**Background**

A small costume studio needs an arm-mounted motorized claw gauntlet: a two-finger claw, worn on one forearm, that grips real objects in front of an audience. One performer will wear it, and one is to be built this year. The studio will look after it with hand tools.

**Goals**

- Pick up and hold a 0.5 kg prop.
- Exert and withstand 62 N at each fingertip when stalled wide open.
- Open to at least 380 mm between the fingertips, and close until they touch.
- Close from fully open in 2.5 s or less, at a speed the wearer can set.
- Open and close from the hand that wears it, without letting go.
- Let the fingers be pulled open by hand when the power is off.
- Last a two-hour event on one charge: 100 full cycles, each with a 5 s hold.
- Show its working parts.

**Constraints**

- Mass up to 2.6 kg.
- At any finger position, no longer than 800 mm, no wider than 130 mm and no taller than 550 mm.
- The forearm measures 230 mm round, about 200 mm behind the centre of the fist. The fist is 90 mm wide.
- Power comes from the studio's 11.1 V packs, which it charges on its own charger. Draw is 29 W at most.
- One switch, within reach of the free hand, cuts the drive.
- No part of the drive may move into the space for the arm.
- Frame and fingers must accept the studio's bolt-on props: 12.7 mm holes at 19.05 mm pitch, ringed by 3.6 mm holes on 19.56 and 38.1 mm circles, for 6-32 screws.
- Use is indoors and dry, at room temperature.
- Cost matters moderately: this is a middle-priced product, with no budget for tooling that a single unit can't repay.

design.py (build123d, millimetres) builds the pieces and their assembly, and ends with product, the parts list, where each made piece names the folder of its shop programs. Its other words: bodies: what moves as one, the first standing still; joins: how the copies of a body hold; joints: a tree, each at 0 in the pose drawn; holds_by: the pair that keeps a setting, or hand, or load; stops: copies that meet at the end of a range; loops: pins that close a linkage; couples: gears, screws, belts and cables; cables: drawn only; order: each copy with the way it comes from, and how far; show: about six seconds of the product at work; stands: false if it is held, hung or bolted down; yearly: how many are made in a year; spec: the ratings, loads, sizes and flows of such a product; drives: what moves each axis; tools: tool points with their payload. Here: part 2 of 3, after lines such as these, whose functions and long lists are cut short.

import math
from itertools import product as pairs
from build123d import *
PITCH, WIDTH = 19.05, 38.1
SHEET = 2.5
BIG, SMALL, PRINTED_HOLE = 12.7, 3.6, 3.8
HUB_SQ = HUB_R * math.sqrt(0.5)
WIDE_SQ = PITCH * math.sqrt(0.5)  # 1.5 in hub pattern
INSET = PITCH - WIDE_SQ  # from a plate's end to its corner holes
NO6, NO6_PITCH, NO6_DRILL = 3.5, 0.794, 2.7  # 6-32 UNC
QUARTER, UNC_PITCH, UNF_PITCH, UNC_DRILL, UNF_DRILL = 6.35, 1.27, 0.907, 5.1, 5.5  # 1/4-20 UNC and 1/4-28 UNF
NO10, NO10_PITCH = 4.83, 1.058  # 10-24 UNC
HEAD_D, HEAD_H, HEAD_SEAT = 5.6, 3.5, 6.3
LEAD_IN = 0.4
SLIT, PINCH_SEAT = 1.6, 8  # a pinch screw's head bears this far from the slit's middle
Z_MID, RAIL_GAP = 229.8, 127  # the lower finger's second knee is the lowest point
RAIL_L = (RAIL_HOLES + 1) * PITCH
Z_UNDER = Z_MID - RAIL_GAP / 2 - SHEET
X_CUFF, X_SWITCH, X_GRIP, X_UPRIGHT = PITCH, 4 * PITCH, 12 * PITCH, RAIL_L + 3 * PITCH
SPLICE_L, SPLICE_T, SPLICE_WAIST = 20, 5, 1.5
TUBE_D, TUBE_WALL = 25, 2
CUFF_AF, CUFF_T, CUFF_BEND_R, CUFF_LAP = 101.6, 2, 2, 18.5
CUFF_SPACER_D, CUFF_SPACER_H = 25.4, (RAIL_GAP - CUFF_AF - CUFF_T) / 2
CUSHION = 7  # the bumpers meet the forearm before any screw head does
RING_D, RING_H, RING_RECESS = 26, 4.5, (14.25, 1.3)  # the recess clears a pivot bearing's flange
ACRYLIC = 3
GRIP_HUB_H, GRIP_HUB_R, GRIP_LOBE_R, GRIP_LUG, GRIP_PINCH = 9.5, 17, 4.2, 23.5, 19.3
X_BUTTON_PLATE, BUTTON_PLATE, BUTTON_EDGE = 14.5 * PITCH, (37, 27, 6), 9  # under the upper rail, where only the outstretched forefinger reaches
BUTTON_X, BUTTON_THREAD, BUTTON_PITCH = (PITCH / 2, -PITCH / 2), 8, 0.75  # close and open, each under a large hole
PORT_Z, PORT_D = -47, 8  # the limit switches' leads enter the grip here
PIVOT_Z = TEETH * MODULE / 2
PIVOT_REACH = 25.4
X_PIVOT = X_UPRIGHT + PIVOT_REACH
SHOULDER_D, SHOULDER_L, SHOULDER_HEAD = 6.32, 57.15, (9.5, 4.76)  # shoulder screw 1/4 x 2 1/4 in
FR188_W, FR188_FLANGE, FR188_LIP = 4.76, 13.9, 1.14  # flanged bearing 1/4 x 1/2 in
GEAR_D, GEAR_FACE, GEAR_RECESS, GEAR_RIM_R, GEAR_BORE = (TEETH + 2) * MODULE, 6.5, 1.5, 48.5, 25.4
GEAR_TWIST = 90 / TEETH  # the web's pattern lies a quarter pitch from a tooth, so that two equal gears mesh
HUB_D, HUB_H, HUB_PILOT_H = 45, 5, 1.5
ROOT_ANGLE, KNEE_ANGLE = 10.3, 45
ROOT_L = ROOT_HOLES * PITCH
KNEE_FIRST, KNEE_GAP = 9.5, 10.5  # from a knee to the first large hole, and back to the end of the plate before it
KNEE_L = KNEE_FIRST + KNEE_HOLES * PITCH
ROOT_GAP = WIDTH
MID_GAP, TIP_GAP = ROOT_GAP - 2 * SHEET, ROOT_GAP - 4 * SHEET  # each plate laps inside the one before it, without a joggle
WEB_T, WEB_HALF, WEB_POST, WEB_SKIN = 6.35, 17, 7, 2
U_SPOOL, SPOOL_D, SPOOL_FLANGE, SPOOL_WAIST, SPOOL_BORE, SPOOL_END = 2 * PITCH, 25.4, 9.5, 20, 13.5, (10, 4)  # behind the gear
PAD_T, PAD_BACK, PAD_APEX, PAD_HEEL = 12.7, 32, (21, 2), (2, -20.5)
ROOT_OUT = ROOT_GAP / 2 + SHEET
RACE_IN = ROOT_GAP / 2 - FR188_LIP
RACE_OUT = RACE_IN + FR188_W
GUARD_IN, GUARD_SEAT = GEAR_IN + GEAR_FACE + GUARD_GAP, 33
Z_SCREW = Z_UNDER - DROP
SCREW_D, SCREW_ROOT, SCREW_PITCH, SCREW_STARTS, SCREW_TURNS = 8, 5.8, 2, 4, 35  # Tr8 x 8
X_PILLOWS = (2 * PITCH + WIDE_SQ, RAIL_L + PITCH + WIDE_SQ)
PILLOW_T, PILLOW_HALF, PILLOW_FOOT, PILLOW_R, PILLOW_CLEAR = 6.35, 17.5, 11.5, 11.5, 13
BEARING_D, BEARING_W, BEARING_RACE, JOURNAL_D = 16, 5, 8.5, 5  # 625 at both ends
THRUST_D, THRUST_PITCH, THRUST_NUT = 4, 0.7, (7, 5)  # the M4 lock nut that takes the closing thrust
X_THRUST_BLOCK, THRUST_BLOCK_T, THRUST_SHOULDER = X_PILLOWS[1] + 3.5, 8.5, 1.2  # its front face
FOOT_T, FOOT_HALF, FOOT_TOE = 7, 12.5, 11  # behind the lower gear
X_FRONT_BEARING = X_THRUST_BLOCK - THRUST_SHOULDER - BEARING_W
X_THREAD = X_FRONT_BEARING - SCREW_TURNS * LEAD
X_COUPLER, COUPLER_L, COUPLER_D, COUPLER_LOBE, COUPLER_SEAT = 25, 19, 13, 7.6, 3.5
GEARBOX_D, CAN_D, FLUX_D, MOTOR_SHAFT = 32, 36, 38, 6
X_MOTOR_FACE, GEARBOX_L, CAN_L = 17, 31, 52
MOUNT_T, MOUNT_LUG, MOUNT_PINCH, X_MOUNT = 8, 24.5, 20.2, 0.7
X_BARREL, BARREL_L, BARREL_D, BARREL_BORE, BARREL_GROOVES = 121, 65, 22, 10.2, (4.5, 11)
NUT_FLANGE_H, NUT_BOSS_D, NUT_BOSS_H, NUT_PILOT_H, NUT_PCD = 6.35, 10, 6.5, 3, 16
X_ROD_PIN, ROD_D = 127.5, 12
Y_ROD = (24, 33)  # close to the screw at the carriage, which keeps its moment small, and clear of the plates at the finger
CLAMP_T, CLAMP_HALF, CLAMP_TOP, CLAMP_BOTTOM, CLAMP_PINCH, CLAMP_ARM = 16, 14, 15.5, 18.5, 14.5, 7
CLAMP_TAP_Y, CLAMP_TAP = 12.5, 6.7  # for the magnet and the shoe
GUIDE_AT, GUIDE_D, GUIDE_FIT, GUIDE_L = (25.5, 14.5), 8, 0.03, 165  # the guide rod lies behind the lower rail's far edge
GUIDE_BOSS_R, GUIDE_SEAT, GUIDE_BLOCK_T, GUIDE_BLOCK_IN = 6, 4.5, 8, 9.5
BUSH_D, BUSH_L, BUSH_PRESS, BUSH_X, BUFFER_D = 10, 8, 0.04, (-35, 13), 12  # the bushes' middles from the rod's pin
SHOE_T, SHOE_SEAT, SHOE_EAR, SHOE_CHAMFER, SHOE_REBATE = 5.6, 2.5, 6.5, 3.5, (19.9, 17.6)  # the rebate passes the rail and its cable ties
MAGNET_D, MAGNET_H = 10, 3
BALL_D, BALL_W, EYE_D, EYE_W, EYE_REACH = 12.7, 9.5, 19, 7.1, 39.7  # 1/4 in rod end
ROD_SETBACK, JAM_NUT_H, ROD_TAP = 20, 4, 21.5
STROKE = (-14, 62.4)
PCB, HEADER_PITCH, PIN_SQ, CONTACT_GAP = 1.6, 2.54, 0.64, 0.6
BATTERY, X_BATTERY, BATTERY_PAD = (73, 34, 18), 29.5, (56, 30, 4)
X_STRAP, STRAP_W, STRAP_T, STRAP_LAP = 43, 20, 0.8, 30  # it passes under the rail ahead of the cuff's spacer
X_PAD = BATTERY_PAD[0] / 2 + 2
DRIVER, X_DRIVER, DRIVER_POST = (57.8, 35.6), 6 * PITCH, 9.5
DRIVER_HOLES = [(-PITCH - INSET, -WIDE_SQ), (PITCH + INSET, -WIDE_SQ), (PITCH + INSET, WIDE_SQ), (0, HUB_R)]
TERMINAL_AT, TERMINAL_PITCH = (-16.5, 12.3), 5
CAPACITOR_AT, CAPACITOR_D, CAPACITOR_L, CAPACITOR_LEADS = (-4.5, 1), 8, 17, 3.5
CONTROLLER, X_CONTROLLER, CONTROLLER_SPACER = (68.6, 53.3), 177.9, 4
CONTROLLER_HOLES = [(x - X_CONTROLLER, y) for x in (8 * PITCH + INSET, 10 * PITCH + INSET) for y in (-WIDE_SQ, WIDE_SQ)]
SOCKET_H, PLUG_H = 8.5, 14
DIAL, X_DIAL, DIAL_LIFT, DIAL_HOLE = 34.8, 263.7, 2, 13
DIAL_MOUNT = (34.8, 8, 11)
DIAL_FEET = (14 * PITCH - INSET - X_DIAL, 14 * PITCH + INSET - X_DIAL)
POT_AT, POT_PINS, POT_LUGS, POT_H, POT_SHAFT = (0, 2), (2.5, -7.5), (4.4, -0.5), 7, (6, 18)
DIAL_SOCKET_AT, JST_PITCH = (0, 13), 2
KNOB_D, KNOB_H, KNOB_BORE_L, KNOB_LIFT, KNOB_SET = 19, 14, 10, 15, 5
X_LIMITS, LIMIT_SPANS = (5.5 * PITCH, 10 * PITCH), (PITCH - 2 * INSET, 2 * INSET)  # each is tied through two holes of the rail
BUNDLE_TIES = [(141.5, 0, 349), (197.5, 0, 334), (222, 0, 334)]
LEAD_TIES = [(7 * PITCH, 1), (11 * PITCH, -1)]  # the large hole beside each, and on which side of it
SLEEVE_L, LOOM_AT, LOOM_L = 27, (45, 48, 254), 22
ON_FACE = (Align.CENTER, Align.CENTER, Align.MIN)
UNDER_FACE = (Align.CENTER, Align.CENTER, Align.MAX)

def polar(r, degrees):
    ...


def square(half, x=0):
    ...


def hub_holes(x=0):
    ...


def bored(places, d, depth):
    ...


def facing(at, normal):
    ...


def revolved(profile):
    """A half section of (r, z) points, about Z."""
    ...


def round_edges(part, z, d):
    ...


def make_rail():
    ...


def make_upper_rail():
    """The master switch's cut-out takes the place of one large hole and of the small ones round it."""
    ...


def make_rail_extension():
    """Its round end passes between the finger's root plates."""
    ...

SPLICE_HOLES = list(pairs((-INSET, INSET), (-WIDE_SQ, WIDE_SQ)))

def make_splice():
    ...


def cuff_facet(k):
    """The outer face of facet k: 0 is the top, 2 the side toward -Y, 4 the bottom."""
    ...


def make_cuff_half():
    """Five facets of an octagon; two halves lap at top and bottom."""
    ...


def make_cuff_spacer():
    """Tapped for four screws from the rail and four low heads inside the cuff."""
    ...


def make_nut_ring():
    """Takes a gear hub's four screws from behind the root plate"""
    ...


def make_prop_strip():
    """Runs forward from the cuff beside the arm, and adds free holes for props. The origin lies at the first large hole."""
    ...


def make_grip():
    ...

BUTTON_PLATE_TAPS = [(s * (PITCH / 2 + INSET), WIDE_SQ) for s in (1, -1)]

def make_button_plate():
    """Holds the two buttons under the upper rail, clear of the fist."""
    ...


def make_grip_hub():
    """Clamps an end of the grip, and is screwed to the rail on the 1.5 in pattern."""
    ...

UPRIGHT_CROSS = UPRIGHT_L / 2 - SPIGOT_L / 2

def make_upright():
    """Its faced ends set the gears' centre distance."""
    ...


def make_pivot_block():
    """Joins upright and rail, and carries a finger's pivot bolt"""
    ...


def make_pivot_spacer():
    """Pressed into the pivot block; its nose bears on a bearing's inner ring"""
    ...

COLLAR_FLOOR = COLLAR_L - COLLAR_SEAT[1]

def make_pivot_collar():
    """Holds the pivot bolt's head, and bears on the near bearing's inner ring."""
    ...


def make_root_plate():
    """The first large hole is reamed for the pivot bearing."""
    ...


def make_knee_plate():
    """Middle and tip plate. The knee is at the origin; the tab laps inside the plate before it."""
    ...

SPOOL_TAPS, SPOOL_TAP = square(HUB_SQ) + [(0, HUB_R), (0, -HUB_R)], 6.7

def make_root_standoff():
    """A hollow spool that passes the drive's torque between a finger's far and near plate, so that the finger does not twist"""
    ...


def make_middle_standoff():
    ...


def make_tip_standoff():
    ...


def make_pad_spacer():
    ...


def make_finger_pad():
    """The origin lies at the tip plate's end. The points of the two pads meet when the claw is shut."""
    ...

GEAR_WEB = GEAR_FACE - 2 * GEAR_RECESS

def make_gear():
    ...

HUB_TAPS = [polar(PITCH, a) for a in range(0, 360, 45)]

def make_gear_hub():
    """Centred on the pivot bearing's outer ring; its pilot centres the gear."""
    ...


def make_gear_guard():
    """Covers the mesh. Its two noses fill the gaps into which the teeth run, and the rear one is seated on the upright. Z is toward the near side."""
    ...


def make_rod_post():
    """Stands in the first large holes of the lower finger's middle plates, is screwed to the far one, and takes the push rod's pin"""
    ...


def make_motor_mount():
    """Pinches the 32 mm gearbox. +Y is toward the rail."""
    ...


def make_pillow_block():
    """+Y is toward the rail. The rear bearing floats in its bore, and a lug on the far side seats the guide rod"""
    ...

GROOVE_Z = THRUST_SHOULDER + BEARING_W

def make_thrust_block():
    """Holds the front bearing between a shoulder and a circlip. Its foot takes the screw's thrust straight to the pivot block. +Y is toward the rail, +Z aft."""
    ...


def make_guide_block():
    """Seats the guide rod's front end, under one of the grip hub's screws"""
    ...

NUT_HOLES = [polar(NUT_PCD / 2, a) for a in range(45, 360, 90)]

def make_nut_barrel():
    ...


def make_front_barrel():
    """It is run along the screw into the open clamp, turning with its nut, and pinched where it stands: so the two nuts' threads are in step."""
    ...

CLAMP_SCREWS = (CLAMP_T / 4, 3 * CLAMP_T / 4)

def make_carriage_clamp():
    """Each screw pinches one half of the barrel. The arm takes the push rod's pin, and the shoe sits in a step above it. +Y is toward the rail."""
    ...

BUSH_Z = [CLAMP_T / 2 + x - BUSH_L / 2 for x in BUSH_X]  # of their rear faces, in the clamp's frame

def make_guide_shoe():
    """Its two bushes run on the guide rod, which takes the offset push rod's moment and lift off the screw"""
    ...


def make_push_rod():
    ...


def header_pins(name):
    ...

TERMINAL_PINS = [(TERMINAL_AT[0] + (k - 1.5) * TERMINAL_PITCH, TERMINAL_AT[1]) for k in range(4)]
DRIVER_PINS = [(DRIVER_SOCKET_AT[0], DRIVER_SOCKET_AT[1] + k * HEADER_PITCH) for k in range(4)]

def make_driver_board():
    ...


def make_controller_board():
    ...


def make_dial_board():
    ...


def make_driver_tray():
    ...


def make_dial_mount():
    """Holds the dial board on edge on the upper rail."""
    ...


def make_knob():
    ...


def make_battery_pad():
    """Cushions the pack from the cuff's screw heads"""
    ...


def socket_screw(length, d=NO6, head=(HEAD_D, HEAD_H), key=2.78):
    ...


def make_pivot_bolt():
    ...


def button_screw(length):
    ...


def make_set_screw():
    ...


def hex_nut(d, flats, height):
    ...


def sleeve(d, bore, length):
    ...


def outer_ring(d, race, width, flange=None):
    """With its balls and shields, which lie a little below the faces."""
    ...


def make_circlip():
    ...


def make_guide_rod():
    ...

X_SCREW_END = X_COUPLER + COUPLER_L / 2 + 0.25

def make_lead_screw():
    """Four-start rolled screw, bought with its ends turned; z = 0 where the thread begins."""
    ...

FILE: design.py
def make_lead_nut():
    with BuildPart() as nut:
        revolved([(SCREW_D / 2, -NUT_PILOT_H), (NUT_BOSS_D / 2, -NUT_PILOT_H), (NUT_BOSS_D / 2, 0), (BARREL_D / 2, 0), (BARREL_D / 2, NUT_FLANGE_H), (NUT_BOSS_D / 2, NUT_FLANGE_H),
                  (NUT_BOSS_D / 2, NUT_FLANGE_H + NUT_BOSS_H), (SCREW_D / 2, NUT_FLANGE_H + NUT_BOSS_H)])
        bored([(*p, NUT_FLANGE_H) for p in NUT_HOLES], SMALL, NUT_FLANGE_H)
        bored([(*p, NUT_FLANGE_H) for p in NUT_HOLES], HEAD_D + 0.2, HEAD_H)
        for a in range(45, 360, 90):  # the screw heads' seats are open to the rim
            with Locations(Rot(0, 0, a) * Pos(NUT_PCD / 2, 0, NUT_FLANGE_H)):
                Box(4, HEAD_D + 0.2, HEAD_H, align=(Align.MIN, Align.CENTER, Align.MAX), mode=Mode.SUBTRACT)
    return nut.part


COUPLER_SCREWS = (COUPLER_L / 4, 3 * COUPLER_L / 4)


def make_coupler():
    with BuildPart() as coupler:
        with BuildSketch():
            Circle(COUPLER_D / 2)
            with Locations((0, -COUPLER_LOBE)):
                RectangleRounded(2 * COUPLER_SEAT + 3, 7.6, 3)
        extrude(amount=COUPLER_L)
        Hole(JOURNAL_D / 2)
        bored([(0, 0, COUPLER_L / 2)], MOTOR_SHAFT, COUPLER_L / 2)
        for z in COUPLER_SCREWS:
            mouth = facing((COUPLER_D, -COUPLER_LOBE, z), (1, 0, 0))
            bored([mouth], HEAD_D + 0.3, COUPLER_D - COUPLER_SEAT)
            bored([mouth], SMALL, COUPLER_D)
            bored([mouth], NO6, 2 * COUPLER_D)
        Box(1, COUPLER_D, COUPLER_L, align=(Align.CENTER, Align.MAX, Align.MIN), mode=Mode.SUBTRACT)
    return coupler.part


Z_CAN_END = -GEARBOX_L - CAN_L


def make_gearmotor():
    """The shaft points along +Z from the gearbox's face."""
    box, can, flux, back = GEARBOX_D / 2, CAN_D / 2, FLUX_D / 2, -GEARBOX_L
    with BuildPart() as motor:
        revolved([(MOTOR_SHAFT / 2 + 0.03, -10), (MOTOR_SHAFT / 2 + 0.03, 2.5), (8, 2.5), (8, 0), (box - 1, 0), (box, -1), (box, -4), (box - 0.4, -4.3), (box, -4.6), (box, back + 5),
                  (box - 0.5, back + 4.6), (box + 0.5, back + 4), (box + 0.5, back), (can - 1, back), (can, back - 1), (can, back - 3), (flux, back - 3), (flux, back - 37),
                  (can, back - 37), (can, Z_CAN_END), (0, Z_CAN_END), (0, -10)])
        for a in (120, 300):  # brush vents
            with BuildSketch(Plane(origin=(*polar(can, a), Z_CAN_END + 10), x_dir=(*polar(1, a + 90), 0), z_dir=(*polar(1, a), 0))):
                SlotOverall(12, 4.5)
            extrude(amount=-3, mode=Mode.SUBTRACT)
        for turn in (0, 180):  # the can's cross screws, the flux ring's stakes and the end bell's notches
            bored([facing((*polar(can, 168 + turn), back - 1.9), (*polar(1, 168 + turn), 0))], 2, 1.5)
            bored([facing((*polar(flux, a + turn), back - z), (*polar(1, a + turn), 0)) for a, z in ((105, 5), (148, 22))], 1.6, 0.4)
            with Locations(Rot(0, 0, 200 + turn) * Pos(can, 0, Z_CAN_END)):
                Box(3, 3, 3, align=ON_FACE, mode=Mode.SUBTRACT)
        with Locations(*[(*polar(12.5, a), 0) for a in range(45, 360, 90)]):
            Cylinder(2.4, 1.6, align=ON_FACE)
    return motor.part


def make_motor_shaft():
    with BuildPart() as shaft:
        with Locations((0, 0, -10)):
            Cylinder(MOTOR_SHAFT / 2, X_SCREW_END - 0.5 - X_MOTOR_FACE + 10, align=ON_FACE)
        with Locations((0, MOTOR_SHAFT / 2, 5)):
            Box(MOTOR_SHAFT, 1, 20, align=ON_FACE, mode=Mode.SUBTRACT)
    return shaft.part


ENCODER_PLUG = (0, 14, -4.5)


def make_encoder():
    """The board on the motor's end bell, with its six-way lead socket."""
    with BuildPart() as encoder:
        Cylinder(CAN_D / 2 - 0.5, 2.5, align=UNDER_FACE)
        with Locations(ENCODER_PLUG):
            Box(14, 4, 4)
    return encoder.part


def make_encoder_cap():
    with BuildPart() as cap:
        Cylinder(11.5, 5, align=UNDER_FACE)
        chamfer(round_edges(cap, -5, 23), 1)
    return cap.part


def make_rod_end():
    """The shank points along +X."""
    with BuildPart() as eye:
        Cylinder(EYE_D / 2, EYE_W)
        with BuildSketch(Plane.YZ):
            Circle(QUARTER / 2)
        extrude(amount=EYE_REACH)
        Sphere(BALL_D / 2 + 0.03, rotation=(0, 0, 90), mode=Mode.SUBTRACT)
    return eye.part


def make_rod_end_ball():
    with BuildPart() as ball:
        Sphere(BALL_D / 2)
        Box(BALL_D + 1, BALL_D + 1, BALL_W, mode=Mode.INTERSECT)
        Hole(QUARTER / 2 + 0.02)
    return ball.part


def make_cuff_bumper():
    """Its cushion bears on the forearm; z = 0 is the cuff's outer face."""
    with BuildPart() as bumper:
        with BuildSketch(Plane.XZ):
            with BuildLine():
                Polyline((8.3, 0), (BIG / 2, 0), (BIG / 2, -CUFF_T), (9.5, -CUFF_T), (9.5, 2 - CUFF_T - CUSHION), (7.5, -CUFF_T - CUSHION), (0, -CUFF_T - CUSHION), (0, 3.5))
                TangentArc((0, 3.5), (8.3, 0), tangent=(1, 0))
            make_face()
        revolve(axis=Axis.Z)
    return bumper.part


def rounded_box(size, r):
    with BuildPart() as box:
        Box(*size, align=ON_FACE)
        fillet(box.edges(), r)
    return box.part


def strap(loop, width, head_at, head=4.5, thickness=1):
    """A cable tie drawn tight round the points of loop, with its head."""
    with BuildPart() as tie:
        with BuildSketch():
            Polygon(*loop, align=None)
            offset(amount=thickness)
            Polygon(*loop, align=None, mode=Mode.SUBTRACT)
        extrude(amount=width / 2, both=True)
        with Locations(head_at):
            Box(head, head, head)
    return tie.part


def make_battery_strap():
    """Hook and loop, lapped over itself on top of the pack, where it opens by hand."""
    half, top = BATTERY[1] / 2, BATTERY_PAD[2] + BATTERY[2]
    loop = [(WIDTH / 2, -SHEET), (WIDTH / 2, 0), (half, top), (-half, top), (-24, 17), (-24, 4), (-WIDTH / 2, -SHEET)]
    with BuildPart() as band:
        with BuildSketch():
            Polygon(*loop, align=None)
            offset(amount=STRAP_T)
            Polygon(*loop, align=None, mode=Mode.SUBTRACT)
            with Locations((0, top)):
                Rectangle(STRAP_LAP, 2 * STRAP_T, align=(Align.CENTER, Align.MIN))
        extrude(amount=STRAP_W / 2, both=True)
    return band.part


LIMIT_L, LIMIT_H = 12, 6


def limit_section(span, bottom=0):
    half = span / 2 - 0.5
    return [(half, bottom), (half, LIMIT_H - 1.5), (half - 1.5, LIMIT_H), (1.5 - half, LIMIT_H), (-half, LIMIT_H - 1.5), (-half, bottom)]


def switch_tie(span):
    """Passes through two holes of the lower rail."""
    return strap(limit_section(span, -SHEET), 2.5, (1, LIMIT_H + 2.2), 4)


def make_cuff_tie():
    """Holds the motor's leads to the far side of the cuff, through two of its holes"""
    half = WIDE_SQ - 0.5
    return strap([(half, -CUFF_T), (half, 0.5), (7, 3), (-7, 3), (-half, 0.5), (-half, -CUFF_T)], 2.5, (0, 5.2), 4)


LEAD_TIE_HOLES = (Vector(INSET, WIDE_SQ), Vector(HUB_SQ, HUB_SQ))


def make_lead_tie():
    """Holds the open switch's lead to the lower rail, through two of its holes."""
    half = (LEAD_TIE_HOLES[0] - LEAD_TIE_HOLES[1]).length / 2 - 0.5
    return strap([(half, -SHEET), (half, 1.5), (1.2, 2.6), (-1.2, 2.6), (-half, 1.5), (-half, -SHEET)], 2.5, (half + 0.8, 4.2), 4)


def make_bundle_tie():
    with BuildPart() as tie:
        Cylinder(4.4, 2.5)
        with Locations((0, 6)):
            Box(4.5, 4.5, 4.5)
        Hole(3.5)
    return tie.part


LIMIT_TAIL = (0, 16, 9)


def limit_switch(span):
    """A reed switch in shrink sleeve; the lead leaves by the raised tail."""
    with BuildPart() as switch:
        with BuildSketch(Plane.XZ):
            Polygon(*limit_section(span), align=None)
        extrude(amount=LIMIT_L / 2, both=True)
        with BuildSketch(Plane.XZ.offset(1 - LIMIT_L / 2)):
            with Locations((0, LIMIT_H / 2)):
                RectangleRounded(span - 1.5, 4.5, 1.5)
        with BuildSketch(Plane.XZ.offset(-LIMIT_TAIL[1])):
            with Locations((0, LIMIT_TAIL[2])):
                RectangleRounded(5, 4, 1.5)
        loft()
    return switch.part


SWITCH_BEZEL, SWITCH_BODY, SWITCH_BOOT = (15, 21, 2), (12.7, 19, 11), (12, 17, 20)


def make_master_switch():
    """z = 0 is the panel's face. A boot covers the terminals."""
    side = SWITCH_BODY[1] / 2
    with BuildPart() as switch:
        Box(*SWITCH_BEZEL, align=ON_FACE)
        with BuildSketch(Plane.YZ):
            Polygon((-7.5, 2), (7.5, 2), (7.5, 3), (0, 3.5), (-7.5, 6.5), align=None)
        extrude(amount=4.5, both=True)
        Box(*SWITCH_BODY, align=UNDER_FACE)
        Box(*SWITCH_BOOT, align=UNDER_FACE)
        with BuildSketch(Plane.YZ):
            for s in (1, -1):  # snap arms
                Polygon(*[(s * y, z) for y, z in ((side - 1, -SHEET - 0.05), (side + 0.6, -SHEET - 0.05), (side, -9), (side - 1, -9))][::-s], align=None)
        extrude(amount=2.5, both=True)
    return switch.part


BUTTON_DEPTH = 9


def make_push_button():
    """It stands no lower than the grip hub, so that the forefinger must lift to press it."""
    r, thread_end = BUTTON_THREAD / 2, -BUTTON_PLATE[2]
    with BuildPart() as button:
        revolved([(0, -BUTTON_DEPTH), (3.3, -BUTTON_DEPTH), (3.3, thread_end), (r, thread_end), (r, 0), (5, 0), (5, 1.5), (3, 1.5), (3, 2.6), (2.6, 3), (0, 3)])
    return button.part


def make_cable_bush():
    with BuildPart() as bush:
        revolved([(2.7, -4.5), (3.7, -4.5), (PORT_D / 2 + 0.3, -3.1), (PORT_D / 2, -3.1), (PORT_D / 2, 0), (5, 0), (5, 1), (2.7, 1)])
    return bush.part


def make_rail_grommet():
    """z = 0 is the rail's outer face."""
    r, bore = BIG / 2, 4.9
    with BuildPart() as grommet:
        revolved([(bore, -SHEET - 2), (r - 0.3, -SHEET - 2), (r + 0.6, -SHEET), (r, -SHEET), (r, 0), (8, 0), (8, 0.8), (7, 1.8), (bore, 1.8)])
    return grommet.part


def tails(points, d):
    with Locations(*points):
        Cylinder(d / 2, PCB + 1.4, align=UNDER_FACE)


def socket_strip(ways):
    """Sockets at 2.54 pitch; the first is at the origin."""
    pins = [(k * HEADER_PITCH, 0) for k in range(ways)]
    with BuildPart() as strip:
        with Locations(((ways - 1) * HEADER_PITCH / 2, 0)):
            Box(ways * HEADER_PITCH, 2.5, SOCKET_H, align=ON_FACE)
        with Locations(*[(*p, SOCKET_H) for p in pins]):
            Box(CONTACT_GAP, CONTACT_GAP, 6.5, align=UNDER_FACE, mode=Mode.SUBTRACT)
        tails(pins, 0.8)
    return strip.part


def jumper_plug(ways):
    with BuildPart() as plug:
        with Locations(((ways - 1) * HEADER_PITCH / 2, 0)):
            Box(ways * HEADER_PITCH - 0.2, 2.4, PLUG_H, align=ON_FACE)
        with Locations(*[(k * HEADER_PITCH, 0) for k in range(ways)]):
            Box(PIN_SQ, PIN_SQ, 6, align=UNDER_FACE)
    return plug.part


TERMINAL = (4 * TERMINAL_PITCH, 9, 11)


def make_terminal_block():
    """The wires enter from +Y."""
    pins = [((k - 1.5) * TERMINAL_PITCH, 0) for k in range(4)]
    with BuildPart() as block:
        Box(*TERMINAL, align=ON_FACE)
        chamfer(block.edges().filter_by(Axis.X).group_by(Axis.Z)[-1], 2)
        bored([(*p, TERMINAL[2]) for p in pins], 3.6, 2)
        bored([facing((x, TERMINAL[1] / 2, 4), (0, 1, 0)) for x, _ in pins], 3, 4)
        tails(pins, 1.1)
    return block.part


def make_capacitor():
    """Lies on the board toward -X, its leads bent down."""
    with BuildPart() as can:
        with BuildSketch(Plane.YZ.offset(-1.5)):
            with Locations((0, CAPACITOR_D / 2)):
                Circle(CAPACITOR_D / 2)
        extrude(amount=-CAPACITOR_L)
        fillet(can.edges().filter_by(GeomType.CIRCLE), 0.8)
        for y in (CAPACITOR_LEADS / 2, -CAPACITOR_LEADS / 2):
            with Locations((0, y, CAPACITOR_D / 2)):
                Cylinder(0.3, CAPACITOR_D / 2 + PCB + 1.4, align=UNDER_FACE)
                Box(2.4, 0.7, 0.7, align=(Align.MAX, Align.CENTER, Align.CENTER))
    return can.part


def make_potentiometer():
    with BuildPart() as pot:
        Box(9.8, 11, POT_H, align=ON_FACE)
        with Locations((0, POT_PINS[1] + 1)):
            Box(7.5, 3, 2, align=ON_FACE)
        bored([(0, 0, POT_H)], POT_SHAFT[0] + 0.06, 5)
        tails([(k * POT_PINS[0], POT_PINS[1]) for k in (-1, 0, 1)], 0.8)
        with Locations(*[(s * POT_LUGS[0], POT_LUGS[1]) for s in (1, -1)]):
            Box(0.6, 1.6, PCB + 1.4, align=UNDER_FACE)
    return pot.part


def make_pot_shaft():
    with BuildPart() as shaft:
        with Locations((0, 0, POT_H - 5)):
            Cylinder(POT_SHAFT[0] / 2, POT_SHAFT[1] + 5, align=ON_FACE)
        chamfer(shaft.edges().sort_by(Axis.Z)[-1], LEAD_IN)
    return shaft.part


def make_dial_socket():
    with BuildPart() as socket:
        Box(7.9, 4.5, 6, align=ON_FACE)
        with Locations((0, 0, 6)):
            Box(6.8, 3.4, 4.5, align=UNDER_FACE, mode=Mode.SUBTRACT)
        tails([(k * JST_PITCH, 0) for k in (-1, 0, 1)], 0.6)
    return socket.part


def make_dial_plug():
    with BuildPart() as plug:
        with Locations((0, 0, 1.5)):
            Box(6.84, 3.44, 6.5, align=ON_FACE)
    return plug.part


def make_battery_plug():
    with BuildPart() as plug:
        with BuildSketch(Plane.XZ):
            Polygon((-8, -1.5), (-5.5, -4), (8, -4), (8, 4), (-5.5, 4), (-8, 1.5), align=None)
        extrude(amount=12, both=True)
    return plug.part


def make_shrink_sleeve():
    """Covers a splice; its ends are shrunk down onto the lead."""
    inner = [(0.95, 0), (0.95, 2), (1.8, 5), (1.8, SLEEVE_L - 5), (0.95, SLEEVE_L - 2), (0.95, SLEEVE_L)]
    with BuildPart() as shrunk:
        revolved([(r + 0.4, z) for r, z in inner] + inner[::-1])
    return shrunk.part


# ================================================================ places
UP, DOWN = Location(), Rot(180, 0, 0)
SIDES = [Pos(0, 0, Z_MID) * turn for turn in (UP, DOWN)]  # upper and lower; z points outward
RAILS = [side * Pos(0, 0, RAIL_GAP / 2) for side in SIDES]  # the rails' inner faces
RAIL_BACKS = [rail * Pos(0, 0, SHEET) for rail in RAILS]
TOP, DECK = RAIL_BACKS[0], Pos(0, 0, Z_UNDER + SHEET)
CUFFS = [side * Pos(X_CUFF, 0, CUFF_T / 2) for side in SIDES]
PROP_STRIP = CUFFS[0] * cuff_facet(2)
CUFF_TIE = CUFFS[1] * cuff_facet(2) * Pos(0, INSET)
GRIP = Pos(X_GRIP, 0, Z_MID)
GRIP_HUBS = [Pos(X_GRIP, 0, Z_MID + z) for z in (RAIL_GAP / 2 - GRIP_HUB_H, -RAIL_GAP / 2)]
BUTTON_SEAT = RAILS[0] * Pos(X_BUTTON_PLATE, 0, -BUTTON_PLATE[2])
BUTTONS = [BUTTON_SEAT * Pos(x, 0) * DOWN for x in BUTTON_X]
BLOCKS = [side * Pos(X_UPRIGHT, 0, PIVOT_Z) for side in SIDES]
GUARD = Pos(X_PIVOT, 0, Z_MID) * Rot(90, 0, 0)

ROOTS = [side * Pos(X_PIVOT, 0, PIVOT_Z) * Rot(90, 0, 0) * Rot(0, 0, 90 - ROOT_ANGLE) for side in SIDES]
MIDDLES = [root * Pos(ROOT_L + KNEE_GAP, 0) * Rot(0, 0, -KNEE_ANGLE) for root in ROOTS]
TIPS = [middle * Pos(KNEE_L + KNEE_GAP, 0) * Rot(0, 0, -KNEE_ANGLE) for middle in MIDDLES]
NEAR = [ROOTS[0], ROOTS[1] * DOWN]  # each finger's root, z toward the gears
FAR = [root * DOWN for root in NEAR]
FACES = [face for pair in zip(NEAR, FAR) for face in pair]
ROOT_LAP, KNEE_LAP = ([(length - INSET, s * WIDE_SQ) for s in (1, -1)] for length in (ROOT_L, KNEE_L))
ROOT_WEB, KNEE_WEB = (Location(Plane.YZ.offset(length - INSET - WEB_T / 2)) for length in (ROOT_L, KNEE_L))


def along_screw(x, way=1):
    """On the lead screw's axis: z along it, y toward the rail."""
    return Location(Plane(origin=(x, 0, Z_SCREW), x_dir=(0, way, 0), z_dir=(way, 0, 0)))


MOUNT, COUPLER, MOTOR = along_screw(X_MOUNT), along_screw(X_COUPLER), along_screw(X_MOTOR_FACE)
X_PILLOW_FACE, X_GUIDE_BLOCK = X_PILLOWS[0] + PILLOW_T / 2, X_GRIP - WIDE_SQ - GUIDE_BLOCK_T / 2
THRUST_BLOCK = along_screw(X_THRUST_BLOCK, -1)
SCREW_BEARINGS = [along_screw(x) for x in (X_THREAD - BEARING_W, X_FRONT_BEARING)]
BUFFER_L = round(X_ROD_PIN + STROKE[0] + BUSH_X[0] - BUSH_L / 2 - X_PILLOW_FACE - 0.05, 1)
LEAD_NUTS = [along_screw(X_BARREL + way * BARREL_L / 2, way) for way in (-1, 1)]
CLAMP = along_screw(X_ROD_PIN - CLAMP_T / 2)
MAGNET = CLAMP * facing((-CLAMP_HALF, CLAMP_TAP_Y, CLAMP_SCREWS[0]), (-1, 0, 0))
POST = MIDDLES[1] * Pos(KNEE_FIRST, 0)
ROD_PINS = [Vector(X_ROD_PIN, Y_ROD[0], Z_SCREW), Vector(POST.position.X, Y_ROD[1], POST.position.Z)]
ROD_WAY = (ROD_PINS[1] - ROD_PINS[0]).normalized()
ROD_SPAN = (ROD_PINS[1] - ROD_PINS[0]).length
ROD_L = round(ROD_SPAN - 2 * ROD_SETBACK)
BALLS = [facing(pin, (0, 1, 0)) for pin in ROD_PINS]
EYES = [Location(Plane(origin=pin, x_dir=ROD_WAY * way, z_dir=Vector(0, 1, 0) - ROD_WAY * ROD_WAY.Y)) for pin, way in zip(ROD_PINS, (1, -1))]
ROD_SEATS = [eye * Pos((ROD_SPAN - ROD_L) / 2, 0) * Rot(0, 90, 0) for eye in EYES]

TRAY = TOP * Pos(X_DRIVER, 0)
DRIVER_BOARD = TRAY * Pos(0, 0, ACRYLIC + DRIVER_POST)
CONTROLLER_BOARD = TOP * Pos(X_CONTROLLER, 0, CONTROLLER_SPACER)
DIAL_FOOT = TOP * Pos(X_DIAL, -WIDE_SQ)
DIAL_BOARD = DIAL_FOOT * Location(Plane(origin=(0, -DIAL_MOUNT[1] / 2 - PCB, DIAL_LIFT + DIAL / 2), x_dir=(-1, 0, 0), z_dir=(0, 1, 0)))
POT = DIAL_BOARD * Pos(*POT_AT, PCB)
KNOB = POT * Pos(0, 0, KNOB_LIFT) * Rot(0, 0, 90)
DIAL_SOCKET = DIAL_BOARD * Pos(*DIAL_SOCKET_AT) * DOWN
LIMITS = [DECK * Pos(x, -WIDE_SQ) for x in X_LIMITS]
BATTERY_PLUG, BALANCE_PLUG, FUSE = Pos(-14, 0, 292), Pos(-10, -29, 294), Pos(0, 27, 284)
SLEEVES = [TOP * Pos(X_GRIP, 2.4 * s, 0.5) * Rot(-4 * s, lean, 0) for s, lean in ((1, 4), (-1, 13))]


def lead_tie(x, side):
    """On the lower rail between two of its holes, x toward the far one."""
    far, near = (Vector(x + side * hole.X, hole.Y) for hole in LEAD_TIE_HOLES)
    return DECK * Location(Plane(origin=(far + near) / 2, x_dir=far - near, z_dir=(0, 0, 1)))


def socket(name, pin=1):
    """The foot of a pin's socket on the controller, or on the driver."""
    if name == "driver":
        return DRIVER_BOARD * Pos(*DRIVER_PINS[pin - 1], PCB) * Rot(0, 0, 90)
    return CONTROLLER_BOARD * Pos(*header_pins(name)[pin - 1], PCB)


JUMPER_PLUGS = [("J1", 2), ("J1", 3), ("J2", 1), ("J2", 2), ("J3", 1), *[("J4", k) for k in range(1, 7)], *[("driver", k) for k in range(1, 5)]]
TWIN_PLUGS = [("J1", 4), ("J1", 7), ("J3", 3), ("J3", 5)]


def on(frames, points, z=0, turn=UP):
    return [frame * Pos(*p, z) * turn for frame in frames for p in points]


def pinch(frame, slit_at, head_side, seat=PINCH_SEAT):
    return frame * facing(Vector(slit_at) + Vector(head_side) * seat, head_side)


def both_faces(frame, points, z):
    """Screws from the near and the far side of a finger."""
    return [on([frame], points, s * z, turn) for s, turn in ((1, UP), (-1, DOWN))]


LENGTHS = {"Short screw": 7.9, "Frame screw": 9.5, "Lap screw": 12.7, "Pinch screw": 15.9, "Pad screw": 38.1, "Guard screw": 50.8, "Cuff screw": 7.9, "Inner cuff screw": 9.5, "Nylon screw": 19.05,
           "Pin screw": 15.9, "Pivot bolt": SHOULDER_L + 9.5}
HUB_CORNERS = square(WIDE_SQ, X_GRIP)  # the third also holds the guide block
SCREWS = {  # for each size, the sets that are driven together
    "Short screw": {
        "prop strip": on([PROP_STRIP], square(HUB_SQ), SHEET),
        "upper splice": on(RAIL_BACKS[:1], [(RAIL_L + x, y) for x, y in SPLICE_HOLES]),
        "lower splice": on(RAIL_BACKS[1:], [(RAIL_L + x, y) for x, y in SPLICE_HOLES]),
        "motor mount": on([DECK], [(INSET, s * WIDE_SQ) for s in (1, -1)]),
        "upper gear": on(NEAR[:1], HUB_TAPS[::2], ROOT_OUT + HUB_H + GEAR_WEB),
        "lower gear": on(NEAR[1:], HUB_TAPS[::2], ROOT_OUT + HUB_H + GEAR_WEB),
        "shoe": [CLAMP * facing((CLAMP_HALF + SHOE_SEAT, CLAMP_TAP_Y, z), (1, 0, 0)) for z in CLAMP_SCREWS],
        "coupler, motor": [pinch(COUPLER, (0, -COUPLER_LOBE, COUPLER_SCREWS[0]), (1, 0, 0), COUPLER_SEAT)],
        "coupler, screw": [pinch(COUPLER, (0, -COUPLER_LOBE, COUPLER_SCREWS[1]), (1, 0, 0), COUPLER_SEAT)],
        "dial board": on([DIAL_BOARD], square(DIAL_HOLE)[2:], 0, DOWN),
        "button plate": on([TOP * Pos(X_BUTTON_PLATE, 0)], BUTTON_PLATE_TAPS),
        "post": on([POST], square(HUB_SQ), MID_GAP / 2 + SHEET),
        **{f"root {k}": on([face * Pos(U_SPOOL, 0)], SPOOL_TAPS, ROOT_OUT) for k, face in enumerate(FACES)}},
    "Frame screw": {
        "upper grip": on(RAIL_BACKS[:1], HUB_CORNERS),
        "lower grip": on(RAIL_BACKS[1:], HUB_CORNERS[:2] + HUB_CORNERS[3:]),
        "upper block": on(RAIL_BACKS[:1], square(HUB_SQ, X_UPRIGHT)),
        "upright, near": [facing((X_UPRIGHT, -TUBE_D / 2, Z_MID + s * UPRIGHT_CROSS), (0, -1, 0)) for s in (1, -1)],
        "upright, far": [facing((X_UPRIGHT, TUBE_D / 2, Z_MID + s * UPRIGHT_CROSS), (0, 1, 0)) for s in (1, -1)],
        "pillows": on([DECK], list(pairs(X_PILLOWS, (WIDE_SQ, -WIDE_SQ)))),
        "rear nut": on(LEAD_NUTS[:1], NUT_HOLES, NUT_FLANGE_H - HEAD_H),
        "front nut": on(LEAD_NUTS[1:], NUT_HOLES, NUT_FLANGE_H - HEAD_H),
        "dial mount": on([DIAL_FOOT], [(x, 0) for x in DIAL_FEET], -SHEET, DOWN)},
    "Lap screw": {
        "controller": on([CONTROLLER_BOARD], CONTROLLER_HOLES, -CONTROLLER_SPACER - SHEET, DOWN),
        **{f"hub {k}": on([face], square(HUB_SQ), ROOT_OUT + HUB_H + HUB_PILOT_H) for k, face in enumerate(NEAR)},
        **{f"root lap {k}": on([face], ROOT_LAP, ROOT_OUT) for k, face in enumerate(FACES)},
        **{f"knee lap {2 * k + i}": both_faces(middle, KNEE_LAP, MID_GAP / 2 + SHEET)[i] for k, middle in enumerate(MIDDLES) for i in (0, 1)}},
    "Pinch screw": {
        "grip hubs": [pinch(hub, (0, GRIP_PINCH, GRIP_HUB_H / 2), (1, 0, 0)) for hub in GRIP_HUBS],
        "motor mount": [pinch(MOUNT, (MOUNT_PINCH, 0, MOUNT_T / 2), (0, -1, 0))],
        "clamp": [pinch(CLAMP, (0, -CLAMP_PINCH, z), (-1, 0, 0)) for z in CLAMP_SCREWS],
        "guide block": on(RAIL_BACKS[1:], HUB_CORNERS[2:3], FOOT_T),
        "lower block": on(RAIL_BACKS[1:], square(HUB_SQ, X_UPRIGHT), FOOT_T)},
    "Pad screw": {f"pad {k}": both_faces(tip, KNEE_LAP, TIP_GAP / 2 + SHEET)[k] for k, tip in enumerate(TIPS)},
    "Guard screw": {"guard": on([GUARD], [(-PIVOT_REACH, 0)], GUARD_SEAT)},
    "Cuff screw": {**{f"cuff {k}": on([back], square(HUB_SQ, X_CUFF)) for k, back in enumerate(RAIL_BACKS)}, "magnet": [MAGNET * Pos(0, 0, MAGNET_H)]},
    # The two sets are turned 45 degrees to each other, so that a key reaches each through the holes opposite.
    "Inner cuff screw": {f"cuff {k}": on([cuff * cuff_facet(0)], hub_holes()[1 - k::2], -2 * CUFF_T, DOWN) for k, cuff in enumerate(CUFFS)},
    "Nylon screw": {"driver": on([DRIVER_BOARD], DRIVER_HOLES, PCB)},
    "Pin screw": {f"pin {k}": [place * Pos(0, 0, BALL_W / 2)] for k, place in enumerate(BALLS)},
    "Pivot bolt": {f"pivot {k}": [face * Pos(0, 0, RACE_OUT + COLLAR_FLOOR)] for k, face in enumerate(NEAR)},
}
SHIM_T, LOCK_NUT_H, PAD_NUT_H, SMALL_NUT_H = 1, 6, 4.4, 2.4


def places(size):
    return [place for group in SCREWS[size].values() for place in group]


if __name__ == "__main__":
    extension, splice, cuff_half, cuff_spacer = make_rail_extension(), make_splice(), make_cuff_half(), make_cuff_spacer()
    nut_ring, grip_hub, pivot_block, pivot_spacer, pivot_collar = make_nut_ring(), make_grip_hub(), make_pivot_block(), make_pivot_spacer(), make_pivot_collar()
    root_plate, knee_plate, finger_pad, pad_spacer, gear, gear_hub = make_root_plate(), make_knee_plate(), make_finger_pad(), make_pad_spacer(), make_gear(), make_gear_hub()
    root_standoff, middle_standoff, tip_standoff = make_root_standoff(), make_middle_standoff(), make_tip_standoff()
    bumper, button, lead_nut, rod_end, ball = make_cuff_bumper(), make_push_button(), make_lead_nut(), make_rod_end(), make_rod_end_ball()
    bundle_tie, rail_tie = make_bundle_tie(), make_lead_tie()
    screw_outer, screw_inner, bush = outer_ring(BEARING_D, BEARING_RACE, BEARING_W), sleeve(BEARING_RACE, JOURNAL_D, BEARING_W), sleeve(BUSH_D + BUSH_PRESS, GUIDE_D + GUIDE_FIT, BUSH_L)
    pivot_outer, pivot_inner = outer_ring(BIG, 8.4, FR188_W, (FR188_FLANGE, FR188_LIP)), sleeve(8.4, QUARTER, FR188_W)

    shim, lock_nut, jam_nut, small_nut = sleeve(8.5, 5, SHIM_T), hex_nut(NO10, 9.5, LOCK_NUT_H), hex_nut(QUARTER, 11.1, JAM_NUT_H), hex_nut(NO6, 6.35, SMALL_NUT_H)
    pad_nut, driver_spacer, nylon_spacer, shrink_sleeve = hex_nut(NO6, 7.9, PAD_NUT_H), sleeve(6.35, 3.7, DRIVER_POST), sleeve(6.35, 3.7, CONTROLLER_SPACER), make_shrink_sleeve()
    eight_way, plug, twin_plug = socket_strip(8), jumper_plug(1), jumper_plug(2)
    screw = {size: socket_screw(length) for size, length in LENGTHS.items()}
    screw |= {"Pin screw": socket_screw(LENGTHS["Pin screw"], QUARTER, (9.5, QUARTER), 4.76), "Pivot bolt": make_pivot_bolt()}
    screw |= {size: button_screw(LENGTHS[size]) for size in ("Cuff screw", "Inner cuff screw", "Nylon screw")}

    assembly = Compound(children=[
        RAILS[0] * make_upper_rail(),  # Upper rail-1
        RAILS[1] * make_rail(),  # Rail-1
        *[place * Pos(RAIL_L, 0) * extension for place in RAILS],  # Rail extension
        *[place * Pos(RAIL_L, 0, -SPLICE_T) * splice for place in RAILS],  # Splice
        *[place * cuff_half for place in CUFFS],  # Cuff half
        *[place * Pos(X_CUFF, 0, -CUFF_SPACER_H) * cuff_spacer for place in RAILS],  # Cuff spacer
        *[face * Pos(0, 0, ROOT_GAP / 2 - RING_H) * nut_ring for face in NEAR],  # Nut ring
        *[place * cuff_facet(k) * bumper for place in CUFFS for k in (1, 3)],  # Cuff bumper
        PROP_STRIP * make_prop_strip(),  # Prop strip-1
        GRIP * make_grip(),  # Grip-1
        *[place * grip_hub for place in GRIP_HUBS],  # Grip hub
        BUTTON_SEAT * make_button_plate(),  # Button plate-1
        *[place * button for place in BUTTONS],  # Push button
        GRIP * facing((-TUBE_D / 2, 0, PORT_Z), (-1, 0, 0)) * make_cable_bush(),  # Cable bush-1
        TOP * Pos(X_GRIP, 0) * make_rail_grommet(),  # Rail grommet-1
        Pos(X_UPRIGHT, 0, Z_MID) * make_upright(),  # Upright-1
        *[place * pivot_block for place in BLOCKS],  # Pivot block
        *[face * Pos(0, 0, TUBE_D / 2) * pivot_spacer for face in FACES],  # Pivot spacer
        *[face * Pos(0, 0, RACE_IN) * pivot_inner for face in FACES],  # Pivot bearing inner
        *[face * Pos(0, 0, RACE_IN) * pivot_outer for face in FACES],  # Pivot bearing outer
        *[face * Pos(0, 0, RACE_OUT) * pivot_collar for face in NEAR],  # Pivot collar
        *[face * Pos(0, 0, RACE_OUT) * shim for face in FAR],  # Pivot shim
        *[face * Pos(0, 0, RACE_OUT + SHIM_T) * lock_nut for face in FAR],  # Pivot nut
        *[face * Pos(0, 0, ROOT_GAP / 2) * root_plate for face in FACES],  # Root plate
        *[place * Pos(0, 0, z) * knee_plate for place in MIDDLES for z in (MID_GAP / 2, -MID_GAP / 2 - SHEET)],  # Knee plate
        *[place * Pos(0, 0, z) * knee_plate for place in TIPS for z in (TIP_GAP / 2, -TIP_GAP / 2 - SHEET)],  # Knee plate
        *[face * Pos(U_SPOOL, 0) * root_standoff for face in FAR],  # Root standoff
        *[place * ROOT_WEB * middle_standoff for place in ROOTS],  # Middle standoff
        *[place * KNEE_WEB * tip_standoff for place in MIDDLES],  # Tip standoff
        *[place * Pos(KNEE_L, 0, -PAD_T / 2) * finger_pad for place in TIPS],  # Finger pad
        *[place * pad_spacer for tip in TIPS for face in both_faces(tip, KNEE_LAP, PAD_T / 2) for place in face],  # Pad spacer
        *[face * Pos(0, 0, ROOT_OUT) * gear_hub for face in NEAR],  # Gear hub
        *[face * Pos(0, 0, ROOT_OUT + HUB_H - GEAR_RECESS) * Rot(0, 0, -GEAR_TWIST) * gear for face in NEAR],  # Gear
        GUARD * make_gear_guard(),  # Gear guard-1
        POST * make_rod_post(),  # Rod post-1
        MOUNT * make_motor_mount(),  # Motor mount-1
        MOTOR * make_gearmotor(),  # Gearmotor-1
        MOTOR * make_motor_shaft(),  # Motor shaft-1
        MOTOR * Pos(0, 0, Z_CAN_END) * make_encoder(),  # Encoder-1
        MOTOR * Pos(0, 0, Z_CAN_END - 2.5) * make_encoder_cap(),  # Encoder cap-1
        COUPLER * make_coupler(),  # Coupler-1
        along_screw(X_THREAD) * make_lead_screw(),  # Lead screw-1
        along_screw(X_PILLOW_FACE - PILLOW_T) * make_pillow_block(),  # Pillow block-1
        THRUST_BLOCK * make_thrust_block(),  # Thrust block-1
        SCREW_BEARINGS[0] * screw_inner,  # Rear bearing inner-1
        SCREW_BEARINGS[0] * screw_outer,  # Rear bearing outer-1
        SCREW_BEARINGS[1] * screw_inner,  # Front bearing inner-1
        SCREW_BEARINGS[1] * screw_outer,  # Front bearing outer-1
        THRUST_BLOCK * Pos(0, 0, GROOVE_Z) * make_circlip(),  # Circlip-1
        along_screw(X_FRONT_BEARING + BEARING_W) * hex_nut(THRUST_D, *THRUST_NUT),  # Thrust nut-1
        LEAD_NUTS[0] * DOWN * make_nut_barrel(),  # Nut barrel-1
        LEAD_NUTS[1] * DOWN * make_front_barrel(),  # Front barrel-1
        *[place * lead_nut for place in LEAD_NUTS],  # Lead nut
        CLAMP * make_carriage_clamp(),  # Carriage clamp-1
        CLAMP * make_guide_shoe(),  # Guide shoe-1
        *[CLAMP * Pos(*GUIDE_AT, z) * bush for z in BUSH_Z],  # Guide bush
        along_screw((X_PILLOW_FACE + X_GUIDE_BLOCK - GUIDE_L) / 2) * Pos(*GUIDE_AT) * make_guide_rod(),  # Guide rod-1
        along_screw(X_GUIDE_BLOCK) * make_guide_block(),  # Guide block-1
        along_screw(X_PILLOW_FACE) * Pos(*GUIDE_AT) * sleeve(BUFFER_D, GUIDE_D - 0.2, BUFFER_L),  # Buffer-1
        MAGNET * sleeve(MAGNET_D, SMALL, MAGNET_H),  # Magnet-1
        ROD_SEATS[0] * make_push_rod(),  # Push rod-1
        *[place * rod_end for place in EYES],  # Rod end
        *[place * ball for place in BALLS],  # Rod end ball
        *[place * Pos(0, 0, -JAM_NUT_H) * jam_nut for place in ROD_SEATS],  # Jam nut
        TOP * Pos(X_PAD, 0) * make_battery_pad(),  # Battery pad-1
        TOP * Pos(X_BATTERY, 0, BATTERY_PAD[2]) * rounded_box(BATTERY, 2.5),  # Battery-1
        TOP * Location(Plane.YZ.offset(X_STRAP)) * make_battery_strap(),  # Battery strap-1
        BATTERY_PLUG * make_battery_plug(),  # Battery plug-1
        BALANCE_PLUG * rounded_box((7, 12, 5), 0.5),  # Balance plug-1
        TOP * Pos(X_SWITCH, 0) * make_master_switch(),  # Master switch-1
        FUSE * rounded_box((18, 9, 14), 1),  # Fuse holder-1
        TRAY * make_driver_tray(),  # Driver tray-1
        *[place * driver_spacer for place in on([TRAY], DRIVER_HOLES, ACRYLIC)],  # Driver spacer
        DRIVER_BOARD * make_driver_board(),  # Driver board-1
        DRIVER_BOARD * Pos(*TERMINAL_AT, PCB) * make_terminal_block(),  # Terminal block-1
        DRIVER_BOARD * Pos(*CAPACITOR_AT, PCB) * make_capacitor(),  # Capacitor-1
        socket("driver") * socket_strip(4),  # Driver socket-1
        *[place * nylon_spacer for place in on([CONTROLLER_BOARD], CONTROLLER_HOLES, -CONTROLLER_SPACER)],  # Nylon spacer
        CONTROLLER_BOARD * make_controller_board(),  # Controller board-1
        *[socket(name) * eight_way for name in ("J1", "J4")],  # Eight-way socket
        socket("J2") * socket_strip(10),  # Ten-way socket-1
        socket("J3") * socket_strip(6),  # Six-way socket-1
        *[socket(*pin) * Pos(0, 0, SOCKET_H) * plug for pin in JUMPER_PLUGS],  # Jumper plug
        *[socket(*pin) * Pos(0, 0, SOCKET_H) * twin_plug for pin in TWIN_PLUGS],  # Twin plug
        DIAL_FOOT * make_dial_mount(),  # Dial mount-1
        DIAL_BOARD * make_dial_board(),  # Dial board-1
        POT * make_potentiometer(),  # Potentiometer-1
        POT * make_pot_shaft(),  # Potentiometer shaft-1
        KNOB * make_knob(),  # Knob-1
        KNOB * facing((POT_SHAFT[0] / 2 + QUARTER, 0, KNOB_SET), (1, 0, 0)) * make_set_screw(),  # Set screw-1
        DIAL_SOCKET * make_dial_socket(),  # Dial socket-1
        DIAL_SOCKET * make_dial_plug(),  # Dial plug-1
        LIMITS[0] * limit_switch(LIMIT_SPANS[0]),  # Open limit switch-1
        LIMITS[1] * limit_switch(LIMIT_SPANS[1]),  # Shut limit switch-1
        LIMITS[0] * Rot(90, 0, 0) * switch_tie(LIMIT_SPANS[0]),  # Open switch tie-1
        LIMITS[1] * Rot(90, 0, 0) * switch_tie(LIMIT_SPANS[1]),  # Shut switch tie-1
        CUFF_TIE * Rot(90, 0, 0) * make_cuff_tie(),  # Cuff tie-1
        *[lead_tie(*at) * Rot(90, 0, 0) * rail_tie for at in LEAD_TIES],  # Lead tie
        *[Pos(*at) * Location(Plane.YZ) * bundle_tie for at in BUNDLE_TIES],  # Bundle tie
        *[place * shrink_sleeve for place in SLEEVES],  # Shrink sleeve
        Pos(*LOOM_AT) * sleeve(7.4, 6.6, LOOM_L),  # Loom sleeve-1
        *[place * screw["Short screw"] for place in places("Short screw")],  # Short screw
        *[place * screw["Frame screw"] for place in places("Frame screw")],  # Frame screw
        *[place * screw["Lap screw"] for place in places("Lap screw")],  # Lap screw
        *[place * screw["Pinch screw"] for place in places("Pinch screw")],  # Pinch screw
        *[place * screw["Pad screw"] for place in places("Pad screw")],  # Pad screw
        *[place * screw["Guard screw"] for place in places("Guard screw")],  # Guard screw
        *[place * screw["Cuff screw"] for place in places("Cuff screw")],  # Cuff screw
        *[place * screw["Inner cuff screw"] for place in places("Inner cuff screw")],  # Inner cuff screw
        *[place * screw["Nylon screw"] for place in places("Nylon screw")],  # Nylon screw
        *[place * screw["Pin screw"] for place in places("Pin screw")],  # Pin screw
        *[place * screw["Pivot bolt"] for place in places("Pivot bolt")],  # Pivot bolt
        *[place * Pos(0, 0, -TIP_GAP - 2 * SHEET) * DOWN * pad_nut for place in places("Pad screw")],  # Pad nut
        *[place * Pos(0, 0, -GUARD_SEAT - TUBE_D / 2) * DOWN * pad_nut for place in places("Guard screw")],  # Pad nut
        *[place * small_nut for place in on([TRAY], DRIVER_HOLES, -SHEET, DOWN)],  # Nut
        *[place * small_nut for place in on([CONTROLLER_BOARD], CONTROLLER_HOLES, PCB)],  # Nut
        *[place * small_nut for place in on([PROP_STRIP], square(HUB_SQ), -CUFF_T, DOWN)],  # Nut
    ])


# ================================================================ wiring
def wire(d, colour, *route):
    """Each entry of route is a point, or a point with the way in which the wire passes it."""
    points = [Vector(entry[0] if len(entry) == 2 else entry) for entry in route]
    through = []
    for k, (entry, point) in enumerate(zip(route, points)):
        way = Vector(entry[1]) if len(entry) == 2 else (points[k + 1] - point).normalized() + (point - points[k - 1]).normalized()
        through.append(["frame", [round(v, 2) for v in point], [round(v, 3) for v in way.normalized()]])
    return {"d": d, "finish": colour + " plastic", "through": through}


FORE, AFT, FARWARD, NEARWARD, UPWARD, DOWNWARD = (1, 0, 0), (-1, 0, 0), (0, 1, 0), (0, -1, 0), (0, 0, 1), (0, 0, -1)
RED, BLACK, YELLOW, GREEN, WHITE, BROWN = "#c0281e", "black", "#e6cc1e", "#14856b", "white", "#7a3f16"


def spot(frame, x=0, y=0, z=0):
    return tuple((frame * Pos(x, y, z)).position)


def plug_top(name, pin, way=DOWNWARD, ways=1):
    return spot(socket(name, pin), (ways - 1) * HEADER_PITCH / 2, 0, SOCKET_H + PLUG_H), way


def in_tie(k, angle, way, r=2.3):
    return tuple(Vector(BUNDLE_TIES[k]) + Vector(0, *polar(r, angle))), way


def terminal(k):
    x, y, z = spot(DRIVER_BOARD, *TERMINAL_PINS[k], PCB + 4)
    return (x - 7, y + 22 - 2 * k, z - 4), ((x, y + 9, z), NEARWARD), ((x, y + 1, z), NEARWARD)


def up_the_cuff(k):
    """From the motor's rear, round the far side of the cuff and through the sleeve at its edge."""
    s, loom = 2.1 * (k - 2.5), Pos(*LOOM_AT) * Pos(*polar(2.1, 210 - 60 * k))
    return ((spot(MOTOR, ENCODER_PLUG[0] - s, ENCODER_PLUG[1] + 2, Z_CAN_END + ENCODER_PLUG[2]), (0.35, 0, 1)), (-58 + s / 2, 8 - s, 168), (-14 + s, 28 - s / 2, 172 - s / 2), (14 + s, 56, 186),
            (spot(CUFF_TIE, s, 0, 1.6), UPWARD), (33 + s / 2, 56, 245 - s / 2), (spot(loom), UPWARD), (spot(loom, 0, 0, LOOM_L), UPWARD))


def through_sleeve(k):
    way = tuple(SLEEVES[k].z_axis.direction)
    return (spot(SLEEVES[k]), way), (spot(SLEEVES[k], 0, 0, SLEEVE_L), way)


def switch_pin(i, j, way):
    return spot(TOP, X_SWITCH + 2.5 * i, j * SWITCH_BOOT[1] / 2, 3 - SWITCH_BOOT[2]), way


X_PACK = X_BATTERY + BATTERY[0] / 2
PACK_LEADS = [wire(2.3, colour, ((X_PACK, -5, z), FORE), ((X_PACK + 8, -13, z), NEARWARD), ((X_PACK, -21, z - 1), AFT), (35, -20.5, z - 5), (4, -20.5, z - 7),
                   ((x - 6, -21, 297 + k), (-1, 0, -0.6)), (spot(BATTERY_PLUG, x, -12), FARWARD))
              for k, (colour, z, x) in enumerate(((BLACK, 311, 3.6), (RED, 314, -3.6)))]
BALANCE_LEADS = [wire(1.2, colour, ((X_PACK, -12, z), FORE), ((X_PACK + 5, -17.3, z), NEARWARD), ((X_PACK, -22.6, z), AFT), (35, -22.8, z - 1), ((4, -22.8, 300.5 + 1.3 * k), (-1, -0.1, -0.15)),
                      (spot(BALANCE_PLUG, 3.5, 2.5 * k - 3.7, 2.5), (-1, -0.3, -0.3)))
                 for k, (colour, z) in enumerate(((WHITE, 303), (RED, 305), (YELLOW, 307), (BLACK, 309)))]
SUPPLY = [
    wire(1.8, RED, (spot(BATTERY_PLUG, -3.6, 12), FARWARD), (spot(BATTERY_PLUG, -3.6, 19), FARWARD), (spot(FUSE, -9, 0, 8), FORE)),
    *[wire(1.8, colour, *start, ((2.5 - s, 10, 287), NEARWARD), ((2.5 - s, -14, 287.5), NEARWARD), (10, -26, 289 + s), (28, -29, 282 + s), (51, -29 - s, 272), (68 + s, -25 - s, 273), switch_pin(s, -1, (0.1, 1, 0.3)))
      for colour, s, start in ((RED, -1, [(spot(FUSE, 3.5, -4.5, 3.5), NEARWARD)]), (BLACK, 1, [(spot(BATTERY_PLUG, 3.6, 12), FARWARD), (spot(BATTERY_PLUG, 9.5, 19, -2.5), (1, 0, -0.4))]))],
    wire(1.8, RED, switch_pin(-1, 1, FARWARD), (75, 24, 284), (82, 33, 298), *terminal(3)),
    wire(1.8, BLACK, switch_pin(1, 1, FARWARD), (79, 24, 283), (84, 31, 295), *terminal(2)),
    *[wire(1.8, colour, *up_the_cuff(k), (76 + 2 * k, 39, 301), *terminal(k - 4)) for colour, k in ((BROWN, 4), (BLACK, 5))]]
ENCODER_LEADS = [wire(1.3, colour, *up_the_cuff(k), (70, 25, 305 + k), (101, 13, 333 + 1.5 * k), in_tie(0, 45 * k + 160, FORE), *rest) for k, (colour, rest) in enumerate((
    (BLACK, [(163, 13, 346), plug_top("J4", 3)]), (RED, [(158, 12, 349), plug_top("J4", 1)]),
    (WHITE, [((153, -13, 347), (0.15, -1, -0.4)), plug_top("J1", 3)]), (YELLOW, [((151, -13, 345), (0.1, -1, -0.4)), plug_top("J1", 2)])))]
DRIVER_LEADS = [wire(1.3, colour, plug_top("driver", k + 1, UPWARD), in_tie(0, 40 * (3 - k), FORE), via, end) for k, (colour, via, end) in enumerate((
    (YELLOW, (162, -10, 352), plug_top("J2", 1)), (GREEN, (165, -9, 349), plug_top("J2", 2)), (BLACK, (168, 13, 349), plug_top("J4", 5)), (RED, (169, 12, 353), plug_top("J4", 6))))]
DIAL_LEADS = [wire(1.3, colour, (spot(DIAL_SOCKET, JST_PITCH * (1 - k), 0, 8), NEARWARD), ((X_DIAL - 8, -32 - 1.5 * k, 329 + k), AFT), (237, -13, 332 + k),
                   in_tie(2, 180 - 45 * k, AFT), in_tie(1, 150 - 45 * k, AFT), *rest) for k, (colour, rest) in enumerate((
    (RED, [(177, 13, 342), plug_top("J4", 2)]), (YELLOW, [(183, 5, 346), (167, 10, 357), (151, 19, 347), plug_top("J3", 1)]), (GREEN, [(180, 13, 339), plug_top("J4", 4)])))]
X_PORT, Z_PORT = X_GRIP - TUBE_D / 2, Z_MID + PORT_Z
LIMIT_LEADS = [wire(1.8, colour, (spot(LIMITS[k], *LIMIT_TAIL), (0, 1, 0.3)), *lead, ((X_PORT - 2, s, Z_PORT), FORE), ((X_PORT + 4, s, Z_PORT), FORE), ((X_PORT + 11, 2.4 * s, Z_PORT + 7), UPWARD),
                    *through_sleeve(k), in_tie(2, 20 + 210 * k, AFT), in_tie(1, 10 - 60 * k, AFT), (168 + 3 * k, 16, 340), plug_top("J3", 3 + 2 * k, ways=2))
               for k, (colour, s, lead) in enumerate((
                   (BROWN, 1, [((X_LIMITS[0] + 9, 11, 176), FORE), (spot(lead_tie(*LEAD_TIES[0]), 0, 0, 1.5), FORE), (172, 13, 168.5), ((195, 11, 168), FORE), (spot(lead_tie(*LEAD_TIES[1]), 0, 0, 1.5), (1, -0.2, 0.3))]),
                   (GREEN, -1, [((X_LIMITS[1] + 8, 11, 180), FORE), (205, 3, Z_PORT)])))]
BUTTON_LEADS = [wire(1.1, colour, (spot(button, 0, 1.3 * s, -BUTTON_DEPTH), UPWARD), (spot(button, -7, 5.5 - 1.4 * k, -BUTTON_DEPTH - 7), AFT), (243, 1.4 * k - 9, 302), (224, 1.4 * k - 11, 304), (212, 1.4 * k - 9, 321 + k),
                     in_tie(1, 270 - 29 * k, AFT), (176 - 2.5 * k, -15, 338 + k), plug_top("J1", pin))
                for k, (colour, button, s, pin) in enumerate(((WHITE, BUTTONS[0], 1, 8), (BLACK, BUTTONS[0], -1, 7), (YELLOW, BUTTONS[1], 1, 5), (BLACK, BUTTONS[1], -1, 4)))]


# ================================================================ product
def copies(piece, *numbers):
    return [f"{piece}-{n}" for n in numbers]


def screws(size, *groups):
    """The copies' names for these sets of screws."""
    owners = [group for group, members in SCREWS[size].items() for _ in members]
    return [f"{size}-{n + 1}" for n, group in enumerate(owners) if group in groups]


def put(names, way=None, travel=30, **more):
    return {"put": [names] if isinstance(names, str) else names, **({"from": list(way), "travel": travel} if way else {}), **more}
